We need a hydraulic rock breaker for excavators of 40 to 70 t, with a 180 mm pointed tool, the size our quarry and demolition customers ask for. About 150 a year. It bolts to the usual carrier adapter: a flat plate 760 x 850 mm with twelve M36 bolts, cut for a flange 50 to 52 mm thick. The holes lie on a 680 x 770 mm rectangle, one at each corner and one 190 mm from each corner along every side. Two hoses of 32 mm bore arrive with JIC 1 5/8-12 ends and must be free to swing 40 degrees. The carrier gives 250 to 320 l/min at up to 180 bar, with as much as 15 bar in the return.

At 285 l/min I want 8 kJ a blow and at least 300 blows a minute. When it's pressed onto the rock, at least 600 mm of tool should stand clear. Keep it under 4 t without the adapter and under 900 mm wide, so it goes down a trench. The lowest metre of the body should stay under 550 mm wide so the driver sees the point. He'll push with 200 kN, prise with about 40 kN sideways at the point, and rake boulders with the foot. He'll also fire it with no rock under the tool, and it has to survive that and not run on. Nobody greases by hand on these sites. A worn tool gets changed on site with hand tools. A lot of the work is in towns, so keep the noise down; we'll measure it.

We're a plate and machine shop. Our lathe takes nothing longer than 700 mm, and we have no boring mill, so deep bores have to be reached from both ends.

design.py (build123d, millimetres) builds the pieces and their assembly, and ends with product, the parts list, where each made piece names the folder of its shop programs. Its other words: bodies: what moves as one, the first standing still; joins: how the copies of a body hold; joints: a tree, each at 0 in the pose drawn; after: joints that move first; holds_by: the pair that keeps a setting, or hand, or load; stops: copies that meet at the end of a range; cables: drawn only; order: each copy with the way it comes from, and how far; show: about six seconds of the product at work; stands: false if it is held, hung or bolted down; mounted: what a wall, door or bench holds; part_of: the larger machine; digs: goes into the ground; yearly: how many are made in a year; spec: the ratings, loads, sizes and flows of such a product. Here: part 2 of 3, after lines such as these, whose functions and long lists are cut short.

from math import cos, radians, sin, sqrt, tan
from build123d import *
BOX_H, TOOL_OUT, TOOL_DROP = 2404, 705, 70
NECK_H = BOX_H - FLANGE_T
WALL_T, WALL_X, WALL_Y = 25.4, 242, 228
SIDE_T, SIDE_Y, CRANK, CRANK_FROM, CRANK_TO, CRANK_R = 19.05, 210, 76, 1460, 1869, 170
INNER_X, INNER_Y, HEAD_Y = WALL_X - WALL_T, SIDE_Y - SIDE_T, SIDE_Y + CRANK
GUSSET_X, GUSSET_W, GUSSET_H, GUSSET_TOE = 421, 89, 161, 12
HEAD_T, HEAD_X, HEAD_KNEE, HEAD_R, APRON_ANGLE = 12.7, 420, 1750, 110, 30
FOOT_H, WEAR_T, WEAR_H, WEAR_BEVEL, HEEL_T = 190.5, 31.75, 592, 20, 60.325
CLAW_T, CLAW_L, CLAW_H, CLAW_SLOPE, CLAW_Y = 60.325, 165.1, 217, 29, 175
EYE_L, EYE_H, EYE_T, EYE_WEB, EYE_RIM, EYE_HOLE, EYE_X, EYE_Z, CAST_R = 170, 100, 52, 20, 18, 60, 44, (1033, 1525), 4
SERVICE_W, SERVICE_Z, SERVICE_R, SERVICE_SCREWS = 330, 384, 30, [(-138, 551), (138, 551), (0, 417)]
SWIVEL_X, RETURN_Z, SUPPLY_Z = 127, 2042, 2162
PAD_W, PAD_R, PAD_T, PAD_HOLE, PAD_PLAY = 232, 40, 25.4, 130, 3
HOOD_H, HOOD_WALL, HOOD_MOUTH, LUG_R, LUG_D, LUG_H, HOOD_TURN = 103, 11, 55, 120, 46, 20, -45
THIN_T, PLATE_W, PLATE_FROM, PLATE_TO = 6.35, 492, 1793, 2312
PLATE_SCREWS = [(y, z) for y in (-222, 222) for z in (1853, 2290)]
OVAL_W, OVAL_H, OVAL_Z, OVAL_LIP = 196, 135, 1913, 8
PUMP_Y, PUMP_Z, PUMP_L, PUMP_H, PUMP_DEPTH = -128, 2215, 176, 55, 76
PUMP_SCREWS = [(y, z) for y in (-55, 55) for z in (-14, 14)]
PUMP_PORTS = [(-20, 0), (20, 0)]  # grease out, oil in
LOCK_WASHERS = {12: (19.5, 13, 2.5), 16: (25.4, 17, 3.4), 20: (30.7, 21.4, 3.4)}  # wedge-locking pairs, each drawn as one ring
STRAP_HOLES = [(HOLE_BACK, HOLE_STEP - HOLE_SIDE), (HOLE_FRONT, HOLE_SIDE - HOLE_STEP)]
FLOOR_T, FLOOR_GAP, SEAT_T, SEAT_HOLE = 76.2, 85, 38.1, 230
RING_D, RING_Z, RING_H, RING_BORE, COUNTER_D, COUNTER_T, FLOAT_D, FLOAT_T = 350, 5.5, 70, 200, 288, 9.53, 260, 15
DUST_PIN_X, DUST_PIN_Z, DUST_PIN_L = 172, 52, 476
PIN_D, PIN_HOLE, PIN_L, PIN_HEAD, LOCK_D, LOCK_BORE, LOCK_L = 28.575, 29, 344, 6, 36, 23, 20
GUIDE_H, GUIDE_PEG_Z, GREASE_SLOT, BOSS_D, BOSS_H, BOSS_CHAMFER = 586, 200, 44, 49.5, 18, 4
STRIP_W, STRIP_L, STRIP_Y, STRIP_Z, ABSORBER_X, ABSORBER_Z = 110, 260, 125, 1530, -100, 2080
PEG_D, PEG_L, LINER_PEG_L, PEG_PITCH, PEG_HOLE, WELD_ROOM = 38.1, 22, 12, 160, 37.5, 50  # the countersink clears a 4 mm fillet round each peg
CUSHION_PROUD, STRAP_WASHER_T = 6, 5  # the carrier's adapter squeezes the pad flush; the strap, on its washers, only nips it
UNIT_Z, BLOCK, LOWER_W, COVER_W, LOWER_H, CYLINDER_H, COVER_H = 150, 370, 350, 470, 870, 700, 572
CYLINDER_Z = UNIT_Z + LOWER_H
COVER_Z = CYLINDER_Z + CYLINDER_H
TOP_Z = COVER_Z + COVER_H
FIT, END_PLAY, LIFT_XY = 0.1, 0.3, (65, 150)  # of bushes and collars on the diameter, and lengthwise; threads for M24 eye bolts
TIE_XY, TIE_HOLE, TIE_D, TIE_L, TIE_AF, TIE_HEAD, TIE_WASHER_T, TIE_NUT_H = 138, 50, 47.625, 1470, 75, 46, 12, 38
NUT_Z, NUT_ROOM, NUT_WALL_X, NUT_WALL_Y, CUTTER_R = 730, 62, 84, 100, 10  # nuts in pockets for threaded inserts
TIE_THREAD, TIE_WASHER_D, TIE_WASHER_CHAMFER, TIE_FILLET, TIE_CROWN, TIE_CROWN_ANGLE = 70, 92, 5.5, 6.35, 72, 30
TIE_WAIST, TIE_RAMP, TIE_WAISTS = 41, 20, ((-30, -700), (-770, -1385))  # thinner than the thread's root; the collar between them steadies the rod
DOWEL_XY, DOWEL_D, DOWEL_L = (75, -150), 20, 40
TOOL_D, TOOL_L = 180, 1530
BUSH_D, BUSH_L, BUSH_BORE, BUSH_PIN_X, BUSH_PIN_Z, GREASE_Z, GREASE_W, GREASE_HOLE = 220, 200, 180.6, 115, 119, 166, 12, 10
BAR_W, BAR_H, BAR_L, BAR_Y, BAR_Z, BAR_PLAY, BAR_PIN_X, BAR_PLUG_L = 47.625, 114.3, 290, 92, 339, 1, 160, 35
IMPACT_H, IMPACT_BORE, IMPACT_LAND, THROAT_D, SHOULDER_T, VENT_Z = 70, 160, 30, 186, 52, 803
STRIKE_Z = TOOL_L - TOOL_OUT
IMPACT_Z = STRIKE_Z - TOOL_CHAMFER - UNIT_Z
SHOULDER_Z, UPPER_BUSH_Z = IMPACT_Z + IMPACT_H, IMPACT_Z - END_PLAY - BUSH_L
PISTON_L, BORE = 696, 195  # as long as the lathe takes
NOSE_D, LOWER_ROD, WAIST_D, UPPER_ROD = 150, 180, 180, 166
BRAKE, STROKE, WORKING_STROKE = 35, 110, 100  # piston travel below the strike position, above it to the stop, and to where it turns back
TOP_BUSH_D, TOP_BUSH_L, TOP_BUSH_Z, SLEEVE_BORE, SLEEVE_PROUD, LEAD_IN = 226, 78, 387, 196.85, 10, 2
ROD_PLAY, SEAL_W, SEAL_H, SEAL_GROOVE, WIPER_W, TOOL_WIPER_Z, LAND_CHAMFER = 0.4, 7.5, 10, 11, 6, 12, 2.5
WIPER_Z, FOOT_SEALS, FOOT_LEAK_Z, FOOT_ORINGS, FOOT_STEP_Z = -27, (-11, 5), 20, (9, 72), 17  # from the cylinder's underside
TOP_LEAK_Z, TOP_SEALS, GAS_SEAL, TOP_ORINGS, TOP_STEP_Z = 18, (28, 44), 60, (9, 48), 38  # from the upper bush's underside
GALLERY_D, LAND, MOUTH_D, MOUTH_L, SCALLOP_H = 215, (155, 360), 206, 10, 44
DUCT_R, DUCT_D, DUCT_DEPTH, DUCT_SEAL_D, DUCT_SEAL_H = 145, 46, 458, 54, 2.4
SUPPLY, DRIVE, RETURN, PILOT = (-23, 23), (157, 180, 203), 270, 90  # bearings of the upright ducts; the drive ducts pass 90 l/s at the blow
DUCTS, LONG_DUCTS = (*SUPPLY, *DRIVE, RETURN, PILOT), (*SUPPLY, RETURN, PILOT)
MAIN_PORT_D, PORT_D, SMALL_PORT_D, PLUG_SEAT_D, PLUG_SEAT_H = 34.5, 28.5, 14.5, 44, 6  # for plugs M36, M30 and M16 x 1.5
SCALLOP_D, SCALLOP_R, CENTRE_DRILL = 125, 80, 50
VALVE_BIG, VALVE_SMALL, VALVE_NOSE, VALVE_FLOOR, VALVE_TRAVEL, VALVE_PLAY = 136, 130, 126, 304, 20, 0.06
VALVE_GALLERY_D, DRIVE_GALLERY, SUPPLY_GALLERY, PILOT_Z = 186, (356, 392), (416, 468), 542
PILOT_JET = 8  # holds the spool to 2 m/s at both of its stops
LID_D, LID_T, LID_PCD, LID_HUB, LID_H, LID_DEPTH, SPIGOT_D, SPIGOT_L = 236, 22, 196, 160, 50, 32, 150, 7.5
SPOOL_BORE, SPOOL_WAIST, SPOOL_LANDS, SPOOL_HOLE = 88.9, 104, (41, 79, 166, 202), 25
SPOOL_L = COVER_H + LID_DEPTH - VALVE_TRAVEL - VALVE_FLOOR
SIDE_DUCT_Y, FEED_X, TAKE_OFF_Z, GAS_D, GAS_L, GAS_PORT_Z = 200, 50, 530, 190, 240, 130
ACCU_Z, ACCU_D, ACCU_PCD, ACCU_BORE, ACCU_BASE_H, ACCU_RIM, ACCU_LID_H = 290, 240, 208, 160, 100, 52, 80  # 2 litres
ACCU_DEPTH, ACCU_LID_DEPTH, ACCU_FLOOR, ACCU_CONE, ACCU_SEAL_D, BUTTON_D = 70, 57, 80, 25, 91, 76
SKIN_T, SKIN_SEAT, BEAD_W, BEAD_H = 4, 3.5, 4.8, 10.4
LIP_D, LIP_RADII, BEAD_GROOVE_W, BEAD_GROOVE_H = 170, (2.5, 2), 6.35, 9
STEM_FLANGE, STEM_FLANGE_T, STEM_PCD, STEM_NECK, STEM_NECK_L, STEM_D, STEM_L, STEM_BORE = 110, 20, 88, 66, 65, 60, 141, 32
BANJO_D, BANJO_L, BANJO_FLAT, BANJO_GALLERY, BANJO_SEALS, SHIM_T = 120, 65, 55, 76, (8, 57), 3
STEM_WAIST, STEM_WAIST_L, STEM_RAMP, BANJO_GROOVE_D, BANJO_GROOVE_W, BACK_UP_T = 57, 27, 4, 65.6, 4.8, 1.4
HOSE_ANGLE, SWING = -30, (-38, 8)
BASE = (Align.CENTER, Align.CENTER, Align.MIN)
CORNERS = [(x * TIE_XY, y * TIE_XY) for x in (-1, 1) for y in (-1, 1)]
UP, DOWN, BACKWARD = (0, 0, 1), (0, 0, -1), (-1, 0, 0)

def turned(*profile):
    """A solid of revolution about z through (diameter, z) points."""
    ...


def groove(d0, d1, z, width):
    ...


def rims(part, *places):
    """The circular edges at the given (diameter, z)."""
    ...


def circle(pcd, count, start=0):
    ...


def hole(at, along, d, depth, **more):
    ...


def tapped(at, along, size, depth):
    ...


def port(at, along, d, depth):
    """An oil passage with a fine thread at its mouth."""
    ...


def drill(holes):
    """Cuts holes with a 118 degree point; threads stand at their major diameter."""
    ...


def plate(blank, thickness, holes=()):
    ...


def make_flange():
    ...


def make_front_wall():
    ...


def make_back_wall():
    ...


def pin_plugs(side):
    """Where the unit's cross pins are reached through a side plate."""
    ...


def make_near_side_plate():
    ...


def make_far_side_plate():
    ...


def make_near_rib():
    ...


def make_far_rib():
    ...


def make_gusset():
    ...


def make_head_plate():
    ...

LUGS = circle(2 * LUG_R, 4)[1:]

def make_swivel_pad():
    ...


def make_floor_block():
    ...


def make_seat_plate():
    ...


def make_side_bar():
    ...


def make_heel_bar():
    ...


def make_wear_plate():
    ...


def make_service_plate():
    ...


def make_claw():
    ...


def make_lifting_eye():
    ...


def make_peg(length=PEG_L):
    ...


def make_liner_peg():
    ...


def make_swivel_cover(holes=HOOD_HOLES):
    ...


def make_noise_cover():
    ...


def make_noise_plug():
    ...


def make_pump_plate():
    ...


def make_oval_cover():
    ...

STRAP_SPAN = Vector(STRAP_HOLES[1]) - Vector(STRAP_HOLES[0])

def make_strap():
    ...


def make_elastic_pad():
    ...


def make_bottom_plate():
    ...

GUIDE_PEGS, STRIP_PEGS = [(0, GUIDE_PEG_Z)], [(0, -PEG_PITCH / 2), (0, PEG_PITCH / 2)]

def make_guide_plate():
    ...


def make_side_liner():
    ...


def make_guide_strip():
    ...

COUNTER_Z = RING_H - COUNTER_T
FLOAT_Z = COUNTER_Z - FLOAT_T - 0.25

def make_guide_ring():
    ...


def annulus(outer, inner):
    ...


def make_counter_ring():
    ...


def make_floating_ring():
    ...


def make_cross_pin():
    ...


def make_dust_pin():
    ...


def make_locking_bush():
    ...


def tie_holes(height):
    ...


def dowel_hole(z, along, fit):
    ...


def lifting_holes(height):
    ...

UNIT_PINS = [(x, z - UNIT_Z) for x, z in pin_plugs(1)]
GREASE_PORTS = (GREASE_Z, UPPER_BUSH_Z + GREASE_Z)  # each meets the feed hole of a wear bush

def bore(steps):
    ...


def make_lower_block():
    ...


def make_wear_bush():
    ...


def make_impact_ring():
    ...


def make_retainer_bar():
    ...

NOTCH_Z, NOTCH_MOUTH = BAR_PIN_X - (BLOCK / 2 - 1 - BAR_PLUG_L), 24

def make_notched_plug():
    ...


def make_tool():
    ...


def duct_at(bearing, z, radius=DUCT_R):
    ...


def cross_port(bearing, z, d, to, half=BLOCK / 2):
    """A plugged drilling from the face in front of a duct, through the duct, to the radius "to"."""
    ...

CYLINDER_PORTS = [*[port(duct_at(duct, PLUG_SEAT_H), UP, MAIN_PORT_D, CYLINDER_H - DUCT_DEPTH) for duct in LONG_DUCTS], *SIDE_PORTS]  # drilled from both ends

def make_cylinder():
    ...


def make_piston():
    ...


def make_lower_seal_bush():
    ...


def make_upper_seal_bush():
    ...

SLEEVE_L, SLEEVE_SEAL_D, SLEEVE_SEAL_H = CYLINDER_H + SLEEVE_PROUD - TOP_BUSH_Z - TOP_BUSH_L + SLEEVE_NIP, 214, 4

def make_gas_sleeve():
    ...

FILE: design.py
# Cylinder cover, valve, accumulator and swivels
SWIVEL_LEVELS = {-1: RETURN_Z - COVER_Z, 1: SUPPLY_Z - COVER_Z}
STEM_SCREWS, LID_SCREWS = circle(STEM_PCD, 6, 30), circle(LID_PCD, 6)
ACCU_SCREWS = circle(ACCU_PCD, 16, 22.5)
ACCU_LONG = [ACCU_SCREWS[k] for k in (0, 6, 8, 14)]

ACCU_SHORT = [at for at in ACCU_SCREWS if at not in ACCU_LONG]
DRIVE_Z, JET_Y = sum(DRIVE_GALLERY) / 2, VALVE_BIG / 2 + 22
VALVE_BORES = [(SPIGOT_D + 8, COVER_H - DUCT_SEAL_H, COVER_H), (SPIGOT_D, COVER_H - SPIGOT_L - 0.5, COVER_H), (VALVE_BIG, SUPPLY_GALLERY[1], COVER_H),
               (VALVE_SMALL, VALVE_FLOOR, SUPPLY_GALLERY[1])]
GAS_BORES = [(TOP_BUSH_D, 0, SLEEVE_PROUD), (GAS_D, 0, GAS_L)]


def main_port(bearing, z):
    """From the front or the back, through a duct, into a gallery of the valve."""
    x, y, _ = duct_at(bearing, z)
    side = 1 if x > 0 else -1
    return port((side * BLOCK / 2, y, z), (-side, 0, 0), MAIN_PORT_D, round(BLOCK / 2 - sqrt((VALVE_GALLERY_D / 2 - 13) ** 2 - y ** 2)))


COVER_PORTS = [port((DUCT_R, 0, COVER_H), DOWN, MAIN_PORT_D, COVER_H - ACCU_Z + DUCT_D / 2),  # the accumulator's own duct
               port(duct_at(PILOT, COVER_H), DOWN, PORT_D, COVER_H - DUCT_DEPTH + 6),
               *[main_port(duct, SWIVEL_LEVELS[1]) for duct in (0, *SUPPLY)], *[main_port(duct, DRIVE_Z) for duct in DRIVE],
               cross_port(RETURN, SWIVEL_LEVELS[-1], PORT_D, VALVE_SMALL / 2 - 5, COVER_W / 2), cross_port(PILOT, PILOT_Z, PORT_D, JET_Y, COVER_W / 2),
               port((BLOCK / 2, -SIDE_DUCT_Y, SWIVEL_LEVELS[-1]), BACKWARD, PORT_D, BLOCK / 2 + 16),
               port((BLOCK / 2, SIDE_DUCT_Y, SWIVEL_LEVELS[1]), BACKWARD, PORT_D, BLOCK / 2 - FEED_X + 16),
               port((FEED_X, COVER_W / 2, SWIVEL_LEVELS[1]), (0, -1, 0), PORT_D, (COVER_W - VALVE_SMALL) / 2)]
DUCT_TOPS = {**dict.fromkeys(DUCTS, DUCT_DEPTH), **dict.fromkeys(DRIVE, DRIVE_GALLERY[1])}
COVER_HOLES = [*tie_holes(COVER_H), *[hole(duct_at(duct, 0), UP, DUCT_D, top) for duct, top in DUCT_TOPS.items()], *COVER_PORTS,
               *[hole((SWIVEL_X, s * COVER_W / 2, z), (0, -s, 0), STEM_BORE, COVER_W / 2 - SIDE_DUCT_Y + 8) for s, z in SWIVEL_LEVELS.items()],
               *[tapped((SWIVEL_X + x, s * COVER_W / 2, z + y), (0, -s, 0), 12, 17) for s, z in SWIVEL_LEVELS.items() for x, y in STEM_SCREWS],
               *[tapped((x, y, COVER_H), DOWN, 20, 30) for x, y in LID_SCREWS],
               hole((BLOCK / 2, 0, ACCU_Z), BACKWARD, DUCT_D, BLOCK / 2 - DUCT_R),
               *[tapped((BLOCK / 2, y, ACCU_Z + z), BACKWARD, 16, 29) for y, z in ACCU_LONG],
               hole((0, JET_Y, PILOT_Z), (0, -1, 0), PILOT_JET, JET_Y - VALVE_BIG / 2 + 2), *lifting_holes(COVER_H),
               cross_port(RETURN, SWIVEL_LEVELS[1], PORT_D, VALVE_GALLERY_D / 2 - 3, COVER_W / 2),  # for the relief valve, from the supply gallery to the return
               cross_port(0, TAKE_OFF_Z, SMALL_PORT_D, DUCT_R), cross_port(0, GAS_PORT_Z, SMALL_PORT_D, GAS_D / 2 - 3), dowel_hole(0, UP, 0.03)]


def make_cylinder_cover():
    with BuildPart() as cover:
        Box(BLOCK, COVER_W, COVER_H, align=BASE)
        bore([*VALVE_BORES, (VALVE_GALLERY_D, *DRIVE_GALLERY), (VALVE_GALLERY_D, *SUPPLY_GALLERY), *GAS_BORES])
        drill([hole((0, 0, 0), UP, CENTRE_DRILL, GAS_L), hole((0, 0, COVER_H), DOWN, CENTRE_DRILL, COVER_H - VALVE_FLOOR), *COVER_HOLES])
    return cover.part


SPOOL_HOLES = [hole(duct_at(a, SPOOL_LANDS[0] / 2, SPOOL_WAIST / 2), duct_at(a, 0, -1), SPOOL_HOLE, 12) for a in range(0, 360, 90)]


def make_spool():
    a, b, c, e = SPOOL_LANDS
    small, big, nose = VALVE_SMALL - VALVE_PLAY, VALVE_BIG - VALVE_PLAY, VALVE_NOSE - FIT
    with BuildPart() as spool:  # both ends see the return; supply pressure in the waist lifts it, pilot pressure round the nose drives it down
        revolve(turned((SPOOL_BORE, 0), (SPOOL_WAIST, 0), (SPOOL_WAIST, a), (small, a), (small, b), (SPOOL_WAIST, b), (SPOOL_WAIST, c), (big, c), (big, e),
                       (nose, e), (nose, SPOOL_L), (SPOOL_BORE, SPOOL_L)), Axis.Z)
        chamfer(rims(spool, (nose, SPOOL_L)), 2)
        for k in (1, 2):  # balancing grooves
            groove(big - 2, big, c + k * (e - c) / 3 - 1, 2)
        drill(SPOOL_HOLES)
    return spool.part


LID_HOLES = [hole((x, y, LID_T), DOWN, 22, LID_T + 2) for x, y in LID_SCREWS]


def make_valve_lid():
    spigot = SPIGOT_D - VALVE_PLAY / 2
    with BuildPart() as lid:
        revolve(turned((VALVE_NOSE, -SPIGOT_L), (spigot, -SPIGOT_L), (spigot, 0), (LID_D, 0), (LID_D, LID_T), (LID_HUB, LID_T), (LID_HUB, LID_H), (0, LID_H),
                       (0, LID_DEPTH), (VALVE_NOSE, LID_DEPTH)), Axis.Z)
        chamfer(rims(lid, (LID_D, LID_T), (LID_HUB, LID_H), (spigot, -SPIGOT_L)), 1.5)
        drill(LID_HOLES)
    return lid.part


ACCU_BASE_HOLES = [*[hole((x, y, ACCU_BASE_H), DOWN, 17.5, ACCU_BASE_H + 2) for x, y in ACCU_LONG], *[tapped((x, y, ACCU_BASE_H), DOWN, 16, 29) for x, y in ACCU_SHORT]]
ACCU_LID_HOLES = [*[hole((x, y, ACCU_RIM), DOWN, 17.5, ACCU_RIM + 2) for x, y in ACCU_SCREWS], port((0, 0, ACCU_LID_H), DOWN, SMALL_PORT_D, 26)]


def turned_base():
    top, floor = ACCU_BASE_H, ACCU_BASE_H - ACCU_DEPTH
    rebate = LIP_D + BEAD_GROOVE_W
    with BuildPart() as base:
        revolve(turned((ACCU_SEAL_D, 0), (ACCU_D, 0), (ACCU_D, top), (rebate, top), (rebate, top - SKIN_SEAT), (ACCU_BORE, top - SKIN_SEAT),
                       (ACCU_BORE, floor + ACCU_CONE), (ACCU_FLOOR, floor), (DUCT_D, floor), (DUCT_D, DUCT_SEAL_H), (ACCU_SEAL_D, DUCT_SEAL_H)), Axis.Z)
        fillet(rims(base, (ACCU_BORE, floor + ACCU_CONE)), 12)
        fillet(rims(base, (ACCU_BORE, top - SKIN_SEAT)), LIP_RADII[0])
        chamfer(rims(base, (ACCU_D, 0)), 3)
    return base.part


def make_accumulator_base():
    with BuildPart() as base:
        add(turned_base())
        with BuildSketch(Plane.XZ):  # holds the diaphragm's bead, behind a rounded lip
            with Locations(((LIP_D + BEAD_GROOVE_W) / 2, ACCU_BASE_H)):
                SlotOverall(2 * BEAD_GROOVE_H, BEAD_GROOVE_W, rotation=90)
        revolve(axis=Axis.Z, mode=Mode.SUBTRACT)
        fillet(rims(base, (LIP_D, ACCU_BASE_H - SKIN_SEAT)), LIP_RADII[1])
        drill(ACCU_BASE_HOLES)
    return base.part


def make_accumulator_lid():
    with BuildPart() as lid:
        revolve(turned((ACCU_BORE, 0), (ACCU_D, 0), (ACCU_D, ACCU_RIM), (ACCU_BORE + 10, ACCU_RIM), (ACCU_FLOOR + 20, ACCU_LID_H), (0, ACCU_LID_H),
                       (0, ACCU_LID_DEPTH), (ACCU_FLOOR, ACCU_LID_DEPTH), (ACCU_BORE, ACCU_LID_DEPTH - ACCU_CONE)), Axis.Z)
        fillet(rims(lid, (ACCU_BORE, ACCU_LID_DEPTH - ACCU_CONE)), 12)
        fillet(rims(lid, (ACCU_BORE, 0)), SKIN_T)  # the diaphragm rolls over this edge
        chamfer(rims(lid, (ACCU_D, ACCU_RIM)), 2)
        drill(ACCU_LID_HOLES)
    return lid.part


def button_blank():
    with BuildSketch() as blank:
        Circle(BUTTON_D / 2)
    return blank.sketch


def make_button():
    return plate(button_blank(), THIN_T)


def make_diaphragm():
    d, t, knee, top = ACCU_BORE - 4, SKIN_T, ACCU_CONE + 2, ACCU_DEPTH + (SKIN_T - SKIN_SEAT) / 2
    bead = LIP_D + BEAD_GROOVE_W
    with BuildPart() as skin:  # the steel button that is vulcanised into its middle shuts the port when the oil has run out
        revolve(turned((bead, top), (bead, top - t), (d, top - t), (d - 2, knee), (ACCU_FLOOR, 0), (BUTTON_D, 0), (BUTTON_D, THIN_T), (0, THIN_T), (0, THIN_T + t),
                       (ACCU_FLOOR + 16, THIN_T + t), (d - 2 - 2 * t, knee + 2), (d - 2 * t, top)), Axis.Z)
        fillet(rims(skin, (d, top - t)), t)
        fillet(rims(skin, (d - 2, knee), (d - 2 - 2 * t, knee + 2), (d - 2 * t, top)), 2 * t)
        with BuildSketch(Plane.XZ):
            with Locations((bead / 2, ACCU_DEPTH - BEAD_GROOVE_H / 2)):
                SlotOverall(BEAD_H, BEAD_W, rotation=90)
        revolve(axis=Axis.Z)
    return skin.part


BANJO_Z = STEM_NECK_L + BANJO_L / 2
STEM_BORE_L = BANJO_Z + STEM_BORE / 2
CLIP_Z, CLIP_GROOVE, CLIP_T = STEM_NECK_L + BANJO_L + SHIM_T + 0.1, 57, 2  # DIN 471 60 x 2

STEM_HOLES = [*[hole((x, y, 0), UP, 13.5, STEM_FLANGE_T + 1) for x, y in STEM_SCREWS], hole((STEM_D / 2, 0, BANJO_Z), BACKWARD, 25, STEM_D + 2)]

def make_swivel_stem():
    d, a, b = STEM_D - FIT, BANJO_Z - STEM_WAIST_L / 2, BANJO_Z + STEM_WAIST_L / 2
    with BuildPart() as stem:  # the waist lets the O-rings pass the cross holes untouched
        revolve(turned((0, 0), (STEM_FLANGE, 0), (STEM_FLANGE, STEM_FLANGE_T), (STEM_NECK, STEM_FLANGE_T), (STEM_NECK, STEM_NECK_L), (d, STEM_NECK_L),
                       (d, a - STEM_RAMP), (STEM_WAIST, a), (STEM_WAIST, b), (d, b + STEM_RAMP), (d, STEM_L), (0, STEM_L)), Axis.Z)
        chamfer(rims(stem, (d, STEM_L), (STEM_FLANGE, STEM_FLANGE_T)), 1.5)
        groove(CLIP_GROOVE, STEM_D, CLIP_Z, CLIP_T + 0.15)
        bore([(DUCT_SEAL_D, 0, DUCT_SEAL_H), (STEM_BORE, 0, STEM_BORE_L)])
        drill(STEM_HOLES)
    return stem.part


BANJO_HOLES = [hole((BANJO_FLAT, 0, BANJO_L / 2), BACKWARD, 31, 30, tap=33, pitch=2, tap_depth=25)]  # M33 x 2 for the hose adapter
BACK_UPS = (BANJO_SEALS[0] - BANJO_GROOVE_W / 2 - BACK_UP_T, BANJO_SEALS[1] + BANJO_GROOVE_W / 2)  # on each O-ring's dry side


def make_swivel_body():
    with BuildPart() as body:
        extrude(annulus(BANJO_D, STEM_D), BANJO_L)
        chamfer(rims(body, (BANJO_D, 0), (BANJO_D, BANJO_L)), 8)
        chamfer(rims(body, (STEM_D, 0), (STEM_D, BANJO_L)), 1)
        groove(STEM_D, BANJO_GALLERY, BANJO_L / 2 - 18, 36)
        for z, back_up in zip(BANJO_SEALS, BACK_UPS):
            groove(STEM_D, BANJO_GROOVE_D, min(z - BANJO_GROOVE_W / 2, back_up), BANJO_GROOVE_W + BACK_UP_T)
        split(bisect_by=Plane.YZ.offset(BANJO_FLAT), keep=Keep.BOTTOM)
        drill(BANJO_HOLES)
    return body.part


def waist_points(start, end):
    return [(TIE_D, start), (TIE_WAIST, start - TIE_RAMP), (TIE_WAIST, end + TIE_RAMP), (TIE_D, end)]


def make_tension_bolt():
    shank = [at for waist in TIE_WAISTS for at in waist_points(*waist)]
    with BuildPart() as bolt:  # the M48 thread is rolled on the 1 7/8 inch rod and is drawn at the rod's diameter
        with BuildSketch():
            RegularPolygon(TIE_AF / 2, 6, major_radius=False)
        extrude(amount=TIE_HEAD)
        revolve(turned((TIE_CROWN, TIE_HEAD), (TIE_CROWN + 20, TIE_HEAD), (TIE_CROWN + 20, TIE_HEAD - 10 * tan(radians(TIE_CROWN_ANGLE)))), Axis.Z, mode=Mode.SUBTRACT)
        revolve(turned((0, 0), (TIE_D, 0), *shank, (TIE_D, -TIE_L), (0, -TIE_L)), Axis.Z)
        fillet(rims(bolt, (TIE_D, 0)), TIE_FILLET)
        fillet(rims(bolt, *[at for at in shank if at[0] == TIE_WAIST]), 10)
    return bolt.part


def make_bolt_washer():
    with BuildPart() as ring:
        extrude(annulus(TIE_WASHER_D, TIE_HOLE), TIE_WASHER_T)
        chamfer(rims(ring, (TIE_WASHER_D, TIE_WASHER_T)), 1.5)
        chamfer(rims(ring, (TIE_HOLE, TIE_WASHER_T)), TIE_WASHER_CHAMFER)  # clears the fillet under the bolt's head
    return ring.part


# Bought parts
def socket_screw(d, length, head, head_h, key, sunk=False):
    top = 0 if sunk else head_h
    neck = [(d, (d - head) / 2), (head, 0)] if sunk else [(d, 0), (head, 0), (head, top - 1), (head - 2, top)]
    with BuildPart() as screw:
        revolve(turned((0, -length), (d, -length), *neck, (0, top)), Axis.Z)
        with BuildSketch(Plane.XY.offset(top)):
            RegularPolygon(key / 2, 6, major_radius=False)
        extrude(amount=-0.5 * key, mode=Mode.SUBTRACT)
    return screw.part


def cap_screw(d, length):
    return socket_screw(d, length, 1.5 * d, d, {12: 10, 16: 14, 20: 17, 36: 27}[d])


def washer(outer, inner, thickness):
    return plate(annulus(outer, inner), thickness)


def hex_nut(d, flats, height):
    with BuildPart() as nut:
        with BuildSketch():
            RegularPolygon(flats / 2, 6, major_radius=False)
            Circle(d / 2, mode=Mode.SUBTRACT)
        extrude(amount=height)
        revolve(turned((0, 0), (flats - 2, 0), (flats * 1.2, flats / 16), (flats * 1.2, height - flats / 16), (flats - 2, height), (0, height)), Axis.Z, mode=Mode.INTERSECT)
    return nut.part


def o_ring(bore_d, cord):
    return Torus((bore_d + cord) / 2, cord / 2)


def u_cup(rod, width):
    """Its lips open toward +z."""
    outer = rod + 2 * width
    with BuildPart() as seal:
        revolve(turned((rod + 1, 0), (outer - 1, 0), (outer + 1.6, SEAL_H - 1), (outer - 3, SEAL_H), (rod + width, SEAL_H / 2), (rod + 3, SEAL_H), (rod - 1.6, SEAL_H - 1)), Axis.Z)
    return seal.part


def make_circlip():
    with BuildPart() as clip:
        with BuildSketch():
            add(annulus(CLIP_GROOVE + 12, CLIP_GROOVE))
            Rectangle(6, STEM_D, align=(Align.CENTER, Align.MAX), mode=Mode.SUBTRACT)
        extrude(amount=CLIP_T)
    return clip.part


def make_back_up_ring():
    with BuildPart() as ring:
        with BuildSketch():
            add(annulus(BANJO_GROOVE_D, STEM_D))
            Rectangle(0.5, STEM_D, align=(Align.CENTER, Align.MAX), mode=Mode.SUBTRACT)
        extrude(amount=BACK_UP_T)
    return ring.part


def make_hose_adapter():
    with BuildPart() as adapter:  # M33 x 2 stud to JIC 1 5/8-12 male, 37 degree cone
        with BuildSketch():
            RegularPolygon(23, 6, major_radius=False, rotation=30)
        extrude(amount=11)
        revolve(turned((0, -18), (33, -18), (33, 11), (41.3, 11), (41.3, 30), (38, 30), (31, 35), (0, 35)), Axis.Z)
        Hole(13)
    return adapter.part


def make_port_cap():
    with BuildPart() as cap:
        with BuildSketch():
            RegularPolygon(25, 6, major_radius=False, rotation=30)
        extrude(amount=28)
        revolve(turned((0, 0), (41.3, 0), (41.3, 19), (0, 19)), Axis.Z, mode=Mode.SUBTRACT)
        revolve(turned((0, 17), (38, 17), (31, 22), (0, 22)), Axis.Z, mode=Mode.SUBTRACT)
    return cap.part


def fitting(*ways):
    with BuildPart() as body:  # a hose leaves along y in each of the ways
        Box(20, 20, 24, align=BASE)
        revolve(turned((0, -12), (16, -12), (16, 0), (0, 0)), Axis.Z)
        with Locations(*[Plane((0, 0, 15), z_dir=(0, way, 0)) for way in ways]):
            Cylinder(7, 18, align=BASE)
            Cylinder(3, 18, align=BASE, mode=Mode.SUBTRACT)
        bore([(8, -12, 19)])
    return body.part


def cartridge(flats, height, *profile):
    """A valve that is screwed in by its hexagon, which stands on z = 0."""
    with BuildPart() as valve:
        with BuildSketch():
            RegularPolygon(flats / 2, 6, major_radius=False)
        extrude(amount=height)
        revolve(turned((0, profile[0][1]), *profile, (0, profile[-1][1])), Axis.Z)
    return valve.part


def make_gas_valve():
    return cartridge(22, 10, (16, -12), (16, 18))


def make_check_valve():
    return cartridge(36, 12, (30, -16), (30, 22))


def make_relief_valve():
    tip = (VALVE_GALLERY_D - COVER_W) / 2 + 5  # its nose seals in the wall between supply gallery and return duct
    return cartridge(36, 14, (PORT_D - FIT, tip), (PORT_D - FIT, tip + 20), (24, tip + 20), (24, -16), (30, -16), (30, 0))


def make_grease_pump():
    with BuildPart() as pump:  # its back lies on z = 0, the cartridge hangs along -y
        Box(PUMP_L, PUMP_H, PUMP_DEPTH, align=BASE)
        with Locations((-PUMP_L / 2, 0), (PUMP_L / 2, 0)):  # its foot is shorter than its body
            Box(40, PUMP_H, 30, align=BASE, mode=Mode.SUBTRACT)
        chamfer(pump.edges().filter_by(Axis.X).group_by(Axis.Z)[-1], 14)
        with Locations(Plane((8, -PUMP_H / 2, 50), z_dir=(0, -1, 0))):
            Cylinder(41, 51, align=BASE)
            Cylinder(32, 246, align=BASE)
        with Locations(Plane((0, 0, 50), z_dir=(1, 0, 0))):  # metering screw and plug
            Cylinder(15, PUMP_L + 16)
        drill([*[tapped((x, y, 0), UP, 12, 20) for x, y in PUMP_SCREWS], *[port((x, y, 0), UP, SMALL_PORT_D, 20) for x, y in PUMP_PORTS]])
    return pump.part


if __name__ == "__main__":
    BOX = Pos(0, 0, TOOL_OUT + TOOL_DROP)
    LOWER, CYLINDER, COVER, TOP = (BOX * Pos(0, 0, z) for z in (UNIT_Z, CYLINDER_Z, COVER_Z, TOP_Z))
    FLIP = Rot(180)

    def facing(x, y=0, z=0):
        """On the front: local x runs to the far side, y up and z forward."""
        return BOX * Plane((x, y, z), x_dir=(0, 1, 0), z_dir=(1, 0, 0)).location

    def sideways(side, x, y, z):
        return BOX * Plane((x, side * y, z), x_dir=(1, 0, 0), z_dir=(0, side, 0)).location

    def inside(bearing, distance):
        """On the inner face of a wall, from the back wall round: local y runs up and z inward."""
        return BOX * Rot(0, 0, bearing) * Plane.YZ.offset(-distance).location

    def mouths(d):
        return [block * Plane(h["at"], z_dir=-Vector(h["along"])).location for block, ports in [(CYLINDER, CYLINDER_PORTS), (COVER, COVER_PORTS)] for h in ports if h["d"] == d]

    SWIVELS = [(-1, RETURN_Z), (1, SUPPLY_Z)]
    pads = [sideways(s, SWIVEL_X, HEAD_Y - SIDE_T, z) * Rot(0, 0, -s * HOOD_TURN) for s, z in SWIVELS]
    hoods = [at * Pos(0, 0, PAD_T) for at in pads]
    stems = [sideways(s, SWIVEL_X, COVER_W / 2, z) for s, z in SWIVELS]
    banjos = [at * Pos(0, 0, STEM_NECK_L + 0.05) * Rot(0, 0, -s * HOSE_ANGLE) for at, (s, z) in zip(stems, SWIVELS)]
    outlets = [at * Pos(BANJO_FLAT, 0, BANJO_L / 2) * Rot(0, 90) for at in banjos]
    walls, sides = [inside(a, INNER_X) for a in (0, 180)], [inside(a, INNER_Y) for a in (90, 270)]
    strips = [*[at * Pos(y, STRIP_Z) for at in walls for y in (-STRIP_Y, STRIP_Y)],
              *[inside(180 + 90 * s, HEAD_Y - SIDE_T) * Pos(s * ABSORBER_X, ABSORBER_Z) for s in (-1, 1)]]
    pegs = [*[at * Pos(peg) for at in strips for peg in STRIP_PEGS], *[at * Pos(0, GUIDE_PEG_Z) for at in walls]]
    plugs = [*[sideways(s, x, SIDE_Y, z) for s in (-1, 1) for x, z in pin_plugs(s)], *[facing(-WALL_X, y, UNIT_Z + BAR_Z) * FLIP for y in (-BAR_Y, BAR_Y)]]
    pins = [sideways(-1, x, -PIN_L / 2, UNIT_Z + z) for x, z in UNIT_PINS]
    dust_pins = [sideways(-1, x, -DUST_PIN_L / 2, DUST_PIN_Z) for x in (-DUST_PIN_X, DUST_PIN_X)]
    bars = [facing(0, y, UNIT_Z + BAR_Z - BAR_PLAY / 2) * Rot(0, 0, 90) for y in (-BAR_Y, BAR_Y)]
    top_bush = CYLINDER * Pos(0, 0, TOP_BUSH_Z)
    accu = facing(BLOCK / 2, 0, COVER_Z + ACCU_Z)
    accu_floor, accu_lid = accu * Pos(0, 0, ACCU_BASE_H - ACCU_DEPTH), accu * Pos(0, 0, ACCU_BASE_H)
    pump = facing(HEAD_X + THIN_T, PUMP_Y, PUMP_Z)
    duct_seals = [*[COVER * Pos(duct_at(duct, -DUCT_SEAL_H / 2)) for duct in DUCTS], *[at * Pos(0, 0, DUCT_SEAL_H / 2) for at in stems]]
    elbows = [facing(BLOCK / 2, 0, UNIT_Z + GREASE_Z) * Rot(0, 0, 180), facing(BLOCK / 2, 0, COVER_Z + TAKE_OFF_Z), *[pump * Pos(at) * Rot(0, 180) for at in PUMP_PORTS]]
    strap = BOX * Pos((Vector(STRAP_HOLES[0]) + STRAP_SPAN / 2) + (0, 0, BOX_H + STRAP_WASHER_T)) * Rot(0, 0, Vector(1, 0).get_angle(STRAP_SPAN))
    hood_seats, stem_seats = [at * Pos(x, y, LUG_H) for at in hoods for x, y in LUGS], [at * Pos(x, y, STEM_FLANGE_T) for at in stems for x, y in STEM_SCREWS]
    plate_seats = [*[facing(HEAD_X + THIN_T, y, z) for y, z in PLATE_SCREWS], *[pump * Pos(x, y, -THIN_T) * FLIP for x, y in PUMP_SCREWS]]
    lid_seats = [TOP * Pos(x, y, LID_T) for x, y in LID_SCREWS]
    shell_seats, accu_seats = ([accu_lid * Pos(x, y, ACCU_RIM) for x, y in places] for places in (ACCU_SHORT, ACCU_LONG))

    def copies(piece, places):
        return [at * piece for at in places]

    def lock_washers(d, seats):
        return copies(washer(*LOCK_WASHERS[d]), seats)

    def screws(d, length, seats):
        return copies(Pos(0, 0, LOCK_WASHERS[d][2]) * cap_screw(d, length), seats)

    assembly = Compound(children=[
        BOX * Pos(0, 0, NECK_H) * make_flange(),  # Flange-1
        facing(INNER_X) * make_front_wall(),  # Front wall-1
        facing(-WALL_X) * make_back_wall(),  # Back wall-1
        BOX * make_near_side_plate(),  # Near side plate-1
        BOX * make_far_side_plate(),  # Far side plate-1
        BOX * make_near_rib(),  # Near rib-1
        BOX * make_far_rib(),  # Far rib-1
        *copies(make_gusset(), [facing(GUSSET_X, s * HEAD_Y, NECK_H) * Rot(0, 90 - 90 * s) * Pos(0, 0, -SIDE_T / 2) for s in (-1, 1)]),  # Gusset
        BOX * make_head_plate(),  # Head plate-1
        *copies(make_swivel_pad(), pads),  # Swivel pad
        *copies(make_floor_block(), [BOX, BOX * Rot(0, 0, 180)]),  # Floor block
        BOX * Pos(0, 0, FLOOR_T) * make_seat_plate(),  # Seat plate-1
        *copies(make_side_bar(), [BOX * Pos(0, s * (SIDE_Y + WEAR_T / 2), FOOT_H / 2) for s in (-1, 1)]),  # Side bar
        BOX * Pos(-WALL_X - HEEL_T / 2, 0, FOOT_H / 2) * make_heel_bar(),  # Heel bar-1
        facing(WALL_X) * make_wear_plate(),  # Wear plate-1
        *copies(make_claw(), [BOX * Pos(WALL_X + WEAR_T + CLAW_L / 2, y) for y in (-CLAW_Y, CLAW_Y)]),  # Claw
        *copies(make_lifting_eye(), [sideways(-1, WALL_X, 0, z) for z in EYE_Z]),  # Lifting eye
        *copies(make_peg(), pegs),  # Peg
        *copies(make_liner_peg(), [at * Pos(0, GUIDE_PEG_Z) for at in sides]),  # Liner peg
        BOX * Pos(0, 0, UNIT_Z) * make_bottom_plate(),  # Bottom plate-1
        *copies(make_guide_plate(), walls),  # Guide plate
        *copies(make_side_liner(), sides),  # Side liner
        *copies(make_guide_strip(), strips),  # Guide strip
        TOP * make_elastic_pad(),  # Elastic pad-1
        strap * make_strap(),  # Strap-1
        *copies(washer(66, 37, STRAP_WASHER_T), [BOX * Pos(x, y, BOX_H) for x, y in STRAP_HOLES]),  # Strap washer
        *copies(cap_screw(36, 100), [BOX * Pos(x, y, NECK_H) * FLIP for x, y in STRAP_HOLES]),  # Strap screw
        *copies(hex_nut(36, 55, 31), [BOX * Pos(x, y, BOX_H + STRAP_WASHER_T + THIN_T) for x, y in STRAP_HOLES]),  # Strap nut
        facing(WALL_X) * make_service_plate(),  # Service plate-1
        *copies(socket_screw(16, 55, 33.6, 0, 10, sunk=True), [facing(WALL_X + WEAR_T - 0.2, y, z) for y, z in SERVICE_SCREWS]),  # Service screw
        *copies(make_noise_plug(), plugs),  # Noise plug
        *copies(make_noise_cover(), hoods),  # Noise cover
        *copies(make_swivel_cover(), hoods),  # Swivel cover
        *lock_washers(12, hood_seats),  # Cover washer
        *screws(12, 40, hood_seats),  # Cover screw
        facing(HEAD_X) * make_pump_plate(),  # Pump plate-1
        facing(HEAD_X + THIN_T, 0, OVAL_Z) * make_oval_cover(),  # Oval cover-1
        pump * make_grease_pump(),  # Grease pump-1
        *lock_washers(12, plate_seats),  # Plate washer
        *screws(12, 25, plate_seats),  # Plate screw
        *copies(fitting(-1), elbows),  # Elbow
        facing(BLOCK / 2, 0, UNIT_Z + GREASE_PORTS[1]) * fitting(-1, 1),  # Grease tee-1
        facing(BLOCK / 2, 0, UNIT_Z + VENT_Z) * make_check_valve(),  # Check valve-1
        BOX * Pos(0, 0, RING_Z) * make_guide_ring(),  # Guide ring-1
        BOX * Pos(0, 0, RING_Z + FLOAT_Z) * make_floating_ring(),  # Floating ring-1
        BOX * Pos(0, 0, RING_Z + COUNTER_Z) * make_counter_ring(),  # Counter ring-1
        *copies(make_dust_pin(), dust_pins),  # Dust pin
        *copies(make_cross_pin(), pins),  # Cross pin

        *copies(make_locking_bush(), [at * Pos(0, 0, PIN_HEAD) for at in pins + dust_pins]),  # Locking bush
        LOWER * make_lower_block(),  # Lower block-1
        *copies(make_wear_bush(), [LOWER, LOWER * Pos(0, 0, UPPER_BUSH_Z)]),  # Wear bush
        LOWER * Pos(0, 0, TOOL_WIPER_Z + SEAL_H) * FLIP * u_cup(TOOL_D, WIPER_W),  # Tool wiper-1
        LOWER * Pos(0, 0, IMPACT_Z) * make_impact_ring(),  # Impact ring-1
        *copies(make_retainer_bar(), [at * Pos(0, 0, -BAR_L / 2) for at in bars]),  # Retainer bar
        *copies(make_notched_plug(), [at * Pos(BAR_PLAY / 2) * Rot(a) * Pos(0, 0, BAR_PIN_X - NOTCH_Z) for a in (180, 0) for at in bars]),  # Notched plug
        Pos(0, 0, 0) * make_tool(),  # Tool-1
        CYLINDER * make_cylinder(),  # Cylinder-1
        BOX * Pos(0, 0, STRIKE_Z - BRAKE) * make_piston(),  # Piston-1
        CYLINDER * make_lower_seal_bush(),  # Lower seal bush-1
        top_bush * make_upper_seal_bush(),  # Upper seal bush-1
        top_bush * Pos(0, 0, TOP_BUSH_L) * make_gas_sleeve(),  # Gas sleeve-1
        CYLINDER * Pos(0, 0, WIPER_Z + SEAL_H) * FLIP * u_cup(LOWER_ROD, WIPER_W),  # Piston wiper-1
        CYLINDER * Pos(0, 0, FOOT_SEALS[0]) * u_cup(LOWER_ROD, SEAL_W),  # Lower rod seal-1
        CYLINDER * Pos(0, 0, FOOT_SEALS[1]) * u_cup(LOWER_ROD, SEAL_W),  # Buffer seal-1
        *copies(u_cup(UPPER_ROD, SEAL_W), [*[top_bush * Pos(0, 0, z + SEAL_GROOVE) * FLIP for z in TOP_SEALS], top_bush * Pos(0, 0, GAS_SEAL)]),  # Upper rod seal
        CYLINDER * Pos(0, 0, FOOT_ORINGS[0]) * o_ring(227, 5),  # Lower drain O-ring-1
        CYLINDER * Pos(0, 0, FOOT_ORINGS[1]) * o_ring(223, 5),  # Lower bush O-ring-1
        top_bush * Pos(0, 0, TOP_ORINGS[0]) * o_ring(213, 5),  # Upper bush O-ring-1
        top_bush * Pos(0, 0, TOP_ORINGS[1]) * o_ring(217, 5),  # Upper drain O-ring-1
        *copies(o_ring(204, 5), [top_bush * Pos(0, 0, TOP_BUSH_L + z) for z in (SLEEVE_SEAL_H / 2, SLEEVE_L - SLEEVE_SEAL_H / 2)]),  # Sleeve O-ring
        *copies(o_ring(48, 3), duct_seals),  # Duct O-ring
        *copies(Cylinder(DOWEL_D / 2, DOWEL_L, align=BASE), [at * Pos(*DOWEL_XY, -DOWEL_L / 2) for at in (CYLINDER, COVER)]),  # Dowel
        COVER * make_cylinder_cover(),  # Cylinder cover-1
        *copies(socket_screw(36, 16, 42, 5, 19), mouths(MAIN_PORT_D)),  # Main plug
        *copies(socket_screw(30, 16, 36, 4, 17), mouths(PORT_D)),  # Large plug
        *copies(socket_screw(16, 12, 21, 3, 8), mouths(SMALL_PORT_D)),  # Small plug
        sideways(-1, 0, COVER_W / 2, SUPPLY_Z) * make_relief_valve(),  # Relief valve-1
        *copies(make_tension_bolt(), [TOP * Pos(x, y, TIE_WASHER_T) for x, y in CORNERS]),  # Tension bolt
        *copies(make_bolt_washer(), [TOP * Pos(at) for at in CORNERS]),  # Bolt washer
        *copies(hex_nut(48, TIE_AF, TIE_NUT_H), [LOWER * Pos(x, y, NUT_Z - TIE_NUT_H) for x, y in CORNERS]),  # Bolt nut
        COVER * Pos(0, 0, VALVE_FLOOR) * make_spool(),  # Spool-1
        TOP * make_valve_lid(),  # Valve lid-1
        TOP * Pos(0, 0, -DUCT_SEAL_H / 2) * o_ring(SPIGOT_D, 3),  # Lid O-ring-1
        *lock_washers(20, lid_seats),  # Lid washer
        *screws(20, 50, lid_seats),  # Lid screw
        accu * Pos(0, 0, DUCT_SEAL_H / 2) * o_ring(85, 3),  # Accumulator O-ring-1
        accu * make_accumulator_base(),  # Accumulator base-1
        accu_floor * make_diaphragm(),  # Diaphragm-1
        accu_floor * make_button(),  # Button-1
        accu_lid * make_accumulator_lid(),  # Accumulator lid-1
        *lock_washers(16, shell_seats),  # Shell washer
        *screws(16, 80, shell_seats),  # Shell screw
        *lock_washers(16, accu_seats),  # Accumulator washer
        *screws(16, 180, accu_seats),  # Accumulator screw
        *copies(make_gas_valve(), [accu_lid * Pos(0, 0, ACCU_LID_H), facing(BLOCK / 2, 0, COVER_Z + GAS_PORT_Z)]),  # Gas valve
        *copies(make_swivel_stem(), stems),  # Swivel stem
        *lock_washers(12, stem_seats),  # Stem washer
        *screws(12, 35, stem_seats),  # Stem screw
        *copies(make_swivel_body(), banjos),  # Swivel body
        *copies(o_ring(59, 3.5), [at * Pos(0, 0, z) for at in banjos for z in BANJO_SEALS]),  # Swivel O-ring
        *copies(make_back_up_ring(), [at * Pos(0, 0, z) for at in banjos for z in BACK_UPS]),  # Back-up ring
        *copies(washer(75, STEM_D, SHIM_T), [at * Pos(0, 0, CLIP_Z - SHIM_T) for at in stems]),  # Swivel disc
        *copies(make_circlip(), [at * Pos(0, 0, CLIP_Z) for at in stems]),  # Circlip
        *copies(make_hose_adapter(), outlets),  # Hose adapter
        *copies(make_port_cap(), [at * Pos(0, 0, 13) for at in outlets]),  # Port cap
    ])


def named(piece, *numbers):
    return [f"{piece}-{n}" for n in numbers]


def first(piece, count):
    return named(piece, *range(1, count + 1))


def put(names, way=None, travel=0, **more):
    return {"put": [names] if isinstance(names, str) else names, **({"from": way, "travel": travel} if way else {}), **more}


def group(name, *steps):
    return {"group": name, "steps": list(steps)}


def thread(d, pitch, start, end, male=True):
    return [{"male": male, "d": d, "pitch": pitch, "from": [0, 0, start], "to": [0, 0, end]}]


def unit(name, material, finish, **more):
    return {"bought": name, "material": material, "finish": finish, **more}


PAINT, BLACK, PLASTIC, URETHANE = "light grey paint", "blackened steel", "#d9d6cc plastic", ("polyurethane rubber AU, 93 Shore A", "blue rubber")
PLATE, WEAR, ALLOY, CASE = "structural steel S355", "wear steel 450 HB", "alloy steel 42CrMo4", "case-hardening steel 16MnCr5"
MADE = {(PLATE, PAINT): ["Flange", "Front wall", "Back wall", "Near side plate", "Far side plate", "Near rib", "Far rib", "Gusset", "Head plate", "Swivel pad",
                         "Floor block", "Seat plate", "Peg", "Liner peg", "Strap", "Pump plate", "Guide ring", "Counter ring"],
        (PLATE, "steel"): ["Button"],
        (WEAR, PAINT): ["Side bar", "Heel bar", "Wear plate", "Claw", "Service plate"],
        ("cast steel", PAINT): ["Lifting eye", "Swivel cover"],
        (ALLOY, "steel"): ["Lower block", "Cylinder", "Cylinder cover", "Piston", "Tool", "Retainer bar", "Impact ring", "Wear bush", "Lower seal bush", "Upper seal bush",
                           "Gas sleeve", "Valve lid", "Accumulator base", "Accumulator lid", "Cross pin", "Dust pin", "Bolt washer"],
        (ALLOY, "zinc steel"): ["Swivel stem", "Swivel body"],
        (CASE, "steel"): ["Spool"],
        ("TPU", PLASTIC): ["Elastic pad", "Bottom plate", "Guide plate", "Side liner", "Guide strip", "Notched plug"],
        ("PA6", PLASTIC): ["Floating ring"],
        ("rubber NBR", "#a8a8a8 rubber"): ["Noise plug", "Noise cover", "Oval cover", "Locking bush", "Diaphragm"]}
FRONT, NEAR, FAR, SIDES = (1, 0, 0), (0, -1, 0), (0, 1, 0), {1: (0, -1, 0), 2: (0, 1, 0)}
GROUND = TOOL_OUT + TOOL_DROP
HOSE, DRIVE_CHAMBER = (cos(radians(HOSE_ANGLE)), 0, sin(radians(HOSE_ANGLE))), (-BORE / 2, 0, GROUND + CYLINDER_Z + (LAND[1] + TOP_BUSH_Z) / 2)
PILOT_LINE = (0, DUCT_R, GROUND + COVER_Z + PILOT_Z)
WELDS = [*[(wall, side) for wall in ("Front wall-1", "Back wall-1", "Head plate-1", "Flange-1", "Seat plate-1") for side in ("Near side plate-1", "Far side plate-1")],
         *[(f"{piece}-{n}", side) for piece in ("Swivel pad", "Side bar", "Gusset") for n, side in [(1, "Near side plate-1"), (2, "Far side plate-1")]],
         *[("Flange-1", name) for name in ("Back wall-1", "Head plate-1", "Near rib-1", "Far rib-1", "Gusset-1", "Gusset-2")],
         *[("Front wall-1", name) for name in ("Floor block-1", "Head plate-1", "Wear plate-1", *first("Lifting eye", 2), *named("Peg", 5, 6, 7, 8, 14))],
         *[("Back wall-1", name) for name in ("Floor block-2", "Heel bar-1", *named("Peg", 1, 2, 3, 4, 13))],
         *[("Near side plate-1", name) for name in ("Near rib-1", "Peg-9", "Peg-10", "Liner peg-1")],
         *[("Far side plate-1", name) for name in ("Far rib-1", "Peg-11", "Peg-12", "Liner peg-2")],
         *[(name, other) for name in first("Floor block", 2) for other in ("Seat plate-1", "Near side plate-1", "Far side plate-1")],
         *[(name, "Wear plate-1") for name in first("Claw", 2)]]  # MAG fillet welds, drawn without their beads
# Seals are folded or stretched into their grooves, not pressed straight in
LOWER_SEALS = ["Piston wiper-1", "Lower rod seal-1", "Buffer seal-1", "Lower bush O-ring-1", "Lower drain O-ring-1"]
UPPER_SEALS = [*first("Upper rod seal", 3), "Upper bush O-ring-1", "Upper drain O-ring-1"]
# The noise plugs in the side plates and the oval cover also catch behind their plates with a barb
PRESSED = [*zip(first("Noise plug", 9), ["Near side plate-1"] * 3 + ["Far side plate-1"] * 4 + ["Back wall-1"] * 2),
           *zip(first("Noise cover", 2), first("Swivel pad", 2)), ("Oval cover-1", "Pump plate-1"),
           *zip(first("Locking bush", 6), ["Lower block-1"] * 4 + ["Side bar-2"] * 2), ("Dowel-1", "Lower block-1"), ("Dowel-2", "Cylinder-1"),
           *zip([*sorted(2 * first("Guide strip", 6)), *first("Guide plate", 2)], first("Peg", 14)), *zip(first("Side liner", 2), first("Liner peg", 2)),
           ("Tool wiper-1", "Wear bush-1"), *[(seal, "Lower seal bush-1") for seal in LOWER_SEALS], *[(seal, "Upper seal bush-1") for seal in UPPER_SEALS]]
SWIVEL_RINGS = ("Back-up ring", "Swivel O-ring")


def screwed(kind, numbers, way, travel):
    return [put(named(f"{kind} {piece}", *numbers), way, travel) for piece in ("washer", "screw")]


def plugged(ports):
    """Each plug goes in along its drilling."""
    names = {MAIN_PORT_D: "Main plug", PORT_D: "Large plug", SMALL_PORT_D: "Small plug"}
    return [put(f"{names[h['d']]}-{[k for k in CYLINDER_PORTS + COVER_PORTS if k['d'] == h['d']].index(h) + 1}", [-v for v in h["along"]], 30) for h in ports]


def pinned(pin, bush, travel):
    """A pin takes its locking bush, and both are driven in from the far side."""
    return [group(pin, put(pin), put(f"Locking bush-{bush}", FAR, 30)), put("@" + pin, FAR, travel)]


def swivel_steps(n):
    way = SIDES[n]
    return [put(f"Duct O-ring-{len(DUCTS) + n}", way, 200), put(f"Swivel stem-{n}", way, 200), *screwed("Stem", range(6 * n - 5, 6 * n + 1), way, 200),
            put(f"Noise cover-{n}", way, 120),
            group(f"swivel {n}", put(f"Swivel body-{n}"), *[put(named(ring, 2 * n - 1, 2 * n), way, 70) for ring in SWIVEL_RINGS],
                  put(f"Hose adapter-{n}", HOSE, 40), put(f"Port cap-{n}", HOSE, 30)),
            put(f"@swivel {n}", way, 100), put(f"Swivel disc-{n}", way, 30), put(f"Circlip-{n}", way, 30),
            put(f"Swivel cover-{n}", way, 120), *screwed("Cover", range(3 * n - 2, 3 * n + 1), way, 60)]


def hose_port(side):
    return SWIVEL_X + HOSE[0] * BANJO_FLAT, side * (COVER_W / 2 + BANJO_Z), GROUND + COVER_Z + SWIVEL_LEVELS[side] + HOSE[2] * BANJO_FLAT


def on_pegs(names, way):
    return put(names, path=[[v * (PEG_L + 8) for v in way], [0, 0, BOX_H]])


BOX_STEPS = [
    put("Back wall-1"), put(named("Peg", 1, 2, 3, 4, 13), FRONT, 50),
    group("floor", put("Seat plate-1"), put(first("Floor block", 2), DOWN, 100)), put("@floor", FRONT, 100),
    group("near side", put("Near side plate-1"), put("Swivel pad-1", NEAR, 50), put([*named("Peg", 9, 10), "Liner peg-1"], FAR, 50)), put("@near side", NEAR, 200),
    group("far side", put("Far side plate-1"), put("Swivel pad-2", FAR, 50), put([*named("Peg", 11, 12), "Liner peg-2"], NEAR, 50)), put("@far side", FAR, 200),
    group("front", put("Front wall-1"), put(named("Peg", 5, 6, 7, 8, 14), BACKWARD, 50), put(first("Lifting eye", 2), FRONT, 50)), put("@front", FRONT, 400),
    put("Head plate-1", FRONT, 300), put("Flange-1", UP, 100), put(["Near rib-1", "Gusset-1", "Side bar-1"], NEAR, 200), put(["Far rib-1", "Gusset-2", "Side bar-2"], FAR, 200),
    put("Heel bar-1", BACKWARD, 100), put("Wear plate-1", FRONT, 100), put(first("Claw", 2), FRONT, 100),
    on_pegs(["Guide plate-1"], FRONT), on_pegs(["Guide plate-2"], BACKWARD),
    on_pegs(["Side liner-1"], FAR), on_pegs(["Side liner-2"], NEAR), put("Bottom plate-1", UP, BOX_H),
    on_pegs(named("Guide strip", 1, 2), FRONT), on_pegs(named("Guide strip", 3, 4), BACKWARD), on_pegs(["Guide strip-5"], FAR), on_pegs(["Guide strip-6"], NEAR)]
UNIT_STEPS = [
    put("Lower block-1"), put("Impact ring-1", DOWN, 750), put("Wear bush-2", DOWN, 700), put("Wear bush-1", DOWN, 250), put("Tool wiper-1", DOWN, 50),
    *pinned("Cross pin-3", 3, 400), *pinned("Cross pin-4", 4, 400), put(named("Notched plug", 1, 2), BACKWARD, 60), *pinned("Cross pin-1", 1, 400),
    put(["Elbow-1", "Grease tee-1", "Check valve-1"], FRONT, 30), put("Dowel-1", UP, 40), put(named("Bolt nut", 1, 3), NEAR, 100), put(named("Bolt nut", 2, 4), FAR, 100),
    group("lower seals", put("Lower seal bush-1"), put(LOWER_SEALS, UP, 120)), put("@lower seals", UP, 150),
    group("cylinder", put("Cylinder-1"), *plugged(CYLINDER_PORTS), put("Dowel-2", UP, 40)), put("@cylinder", UP, 100), put("Piston-1", UP, 950),
    group("upper seals", put("Upper seal bush-1"), put(UPPER_SEALS, UP, 90)), put("@upper seals", UP, 350),
    put("Sleeve O-ring-1", UP, 260), put("Gas sleeve-1", UP, 260), put(["Sleeve O-ring-2", *first("Duct O-ring", len(DUCTS))], UP, 20),
    group("cover", put("Cylinder cover-1"), *plugged(COVER_PORTS), put(["Elbow-2", "Gas valve-2"], FRONT, 30), put("Relief valve-1", NEAR, 150),
          put("Spool-1", UP, 300), put("Lid O-ring-1", UP, 50), put("Valve lid-1", UP, 50), *screwed("Lid", range(1, 7), UP, 60)), put("@cover", UP, 60),
    put(first("Bolt washer", 4), UP, 30), put(first("Tension bolt", 4), UP, 1500),
    group("diaphragm", put("Button-1"), put("Diaphragm-1", FRONT, 20)),
    group("accumulator", put("Accumulator base-1"), put("@diaphragm", FRONT, 80), put("Accumulator lid-1", FRONT, 30), *screwed("Shell", range(1, 13), FRONT, 90),
          put("Gas valve-1", FRONT, 30), put("Accumulator O-ring-1", BACKWARD, 20)), put("@accumulator", FRONT, 30), *screwed("Accumulator", range(1, 5), FRONT, 190)]
BLOW = [{"move": {"piston": BRAKE + WORKING_STROKE}, "seconds": 0.5}, {"move": {"valve": 0}, "seconds": 0.1}, {"move": {"piston": BRAKE}, "seconds": 0.15},
        {"move": {"piston": 0, "tool": 0, "valve": VALVE_TRAVEL}, "seconds": 0.15}]
FEED = {"move": {"piston": BRAKE, "tool": TOOL_DROP, "valve": VALVE_TRAVEL}, "seconds": 0.5}
PUMP_HOSE_X, PUMP_HOSE_Z = HEAD_X + THIN_T - 15, GROUND + PUMP_Z - 18
GREASE_X, TEE_Z = BLOCK / 2 + 15, GROUND + UNIT_Z + GREASE_PORTS[1]

product = {
    "name": "Boxed hydraulic breaker", "yearly": 150, "part_of": "excavator", "stands": False, "mounted": ["Flange-1"], "digs": ["Tool-1"],
    "pieces": {
        **{name: {"folder": name.lower().replace(" ", "_"), "material": material, "finish": finish} for (material, finish), names in MADE.items() for name in names},
        "Tension bolt": {"folder": "tension_bolt", "material": ALLOY, "finish": BLACK, "threads": thread(48, 5, TIE_THREAD - TIE_L, -TIE_L)},
        "Strap screw": unit("socket cap screw ISO 4762 M36 x 100, 10.9", "steel", BLACK, threads=thread(36, 4, -12, -100)),
        "Strap washer": unit("plain washer ISO 7089 M36, 37 x 66 x 5", "steel", "zinc steel"),
        "Strap nut": unit("hexagon nut ISO 4032 M36, 10", "steel", "zinc steel", threads=thread(36, 4, 0, 31, False)),
        "Bolt nut": unit("hexagon nut ISO 4032 M48, 10", "steel", BLACK, threads=thread(48, 5, 0, TIE_NUT_H, False)),
        "Service screw": unit("countersunk socket screw ISO 10642 M16 x 55, 10.9, with locking patch", "steel", BLACK, threads=thread(16, 2, -10, -55)),
        "Cover screw": {"bought": "ISO4762 M12x40 10.9"}, "Plate screw": {"bought": "ISO4762 M12x25 10.9"},
        "Stem screw": {"bought": "ISO4762 M12x35 10.9"}, "Lid screw": {"bought": "ISO4762 M20x50 10.9"}, "Shell screw": {"bought": "ISO4762 M16x80 10.9"},
        "Accumulator screw": {"bought": "ISO4762 M16x180 10.9"}, "Dowel": {"bought": "ISO2338 20x40"},
        **{f"{kind} washer": unit("wedge-locking washer pair M{}, {} x {} x {}".format(d, *LOCK_WASHERS[d]), "steel", "zinc steel")
           for kind, d in dict(Cover=12, Plate=12, Stem=12, Shell=16, Accumulator=16, Lid=20).items()},
        "Duct O-ring": {"bought": "ORING 48x3"}, "Lid O-ring": {"bought": "ORING 150x3"}, "Accumulator O-ring": {"bought": "ORING 85x3"}, "Swivel O-ring": {"bought": "ORING 59x3.5"},
        "Sleeve O-ring": {"bought": "ORING 204x5"}, "Upper bush O-ring": {"bought": "ORING 213x5"}, "Lower bush O-ring": {"bought": "ORING 223x5"},
        "Upper drain O-ring": {"bought": "ORING 217x5"}, "Lower drain O-ring": {"bought": "ORING 227x5"},

        "Back-up ring": unit("split back-up ring 60 x 65.6 x 1.4", "PTFE", "white plastic", flexible=True),
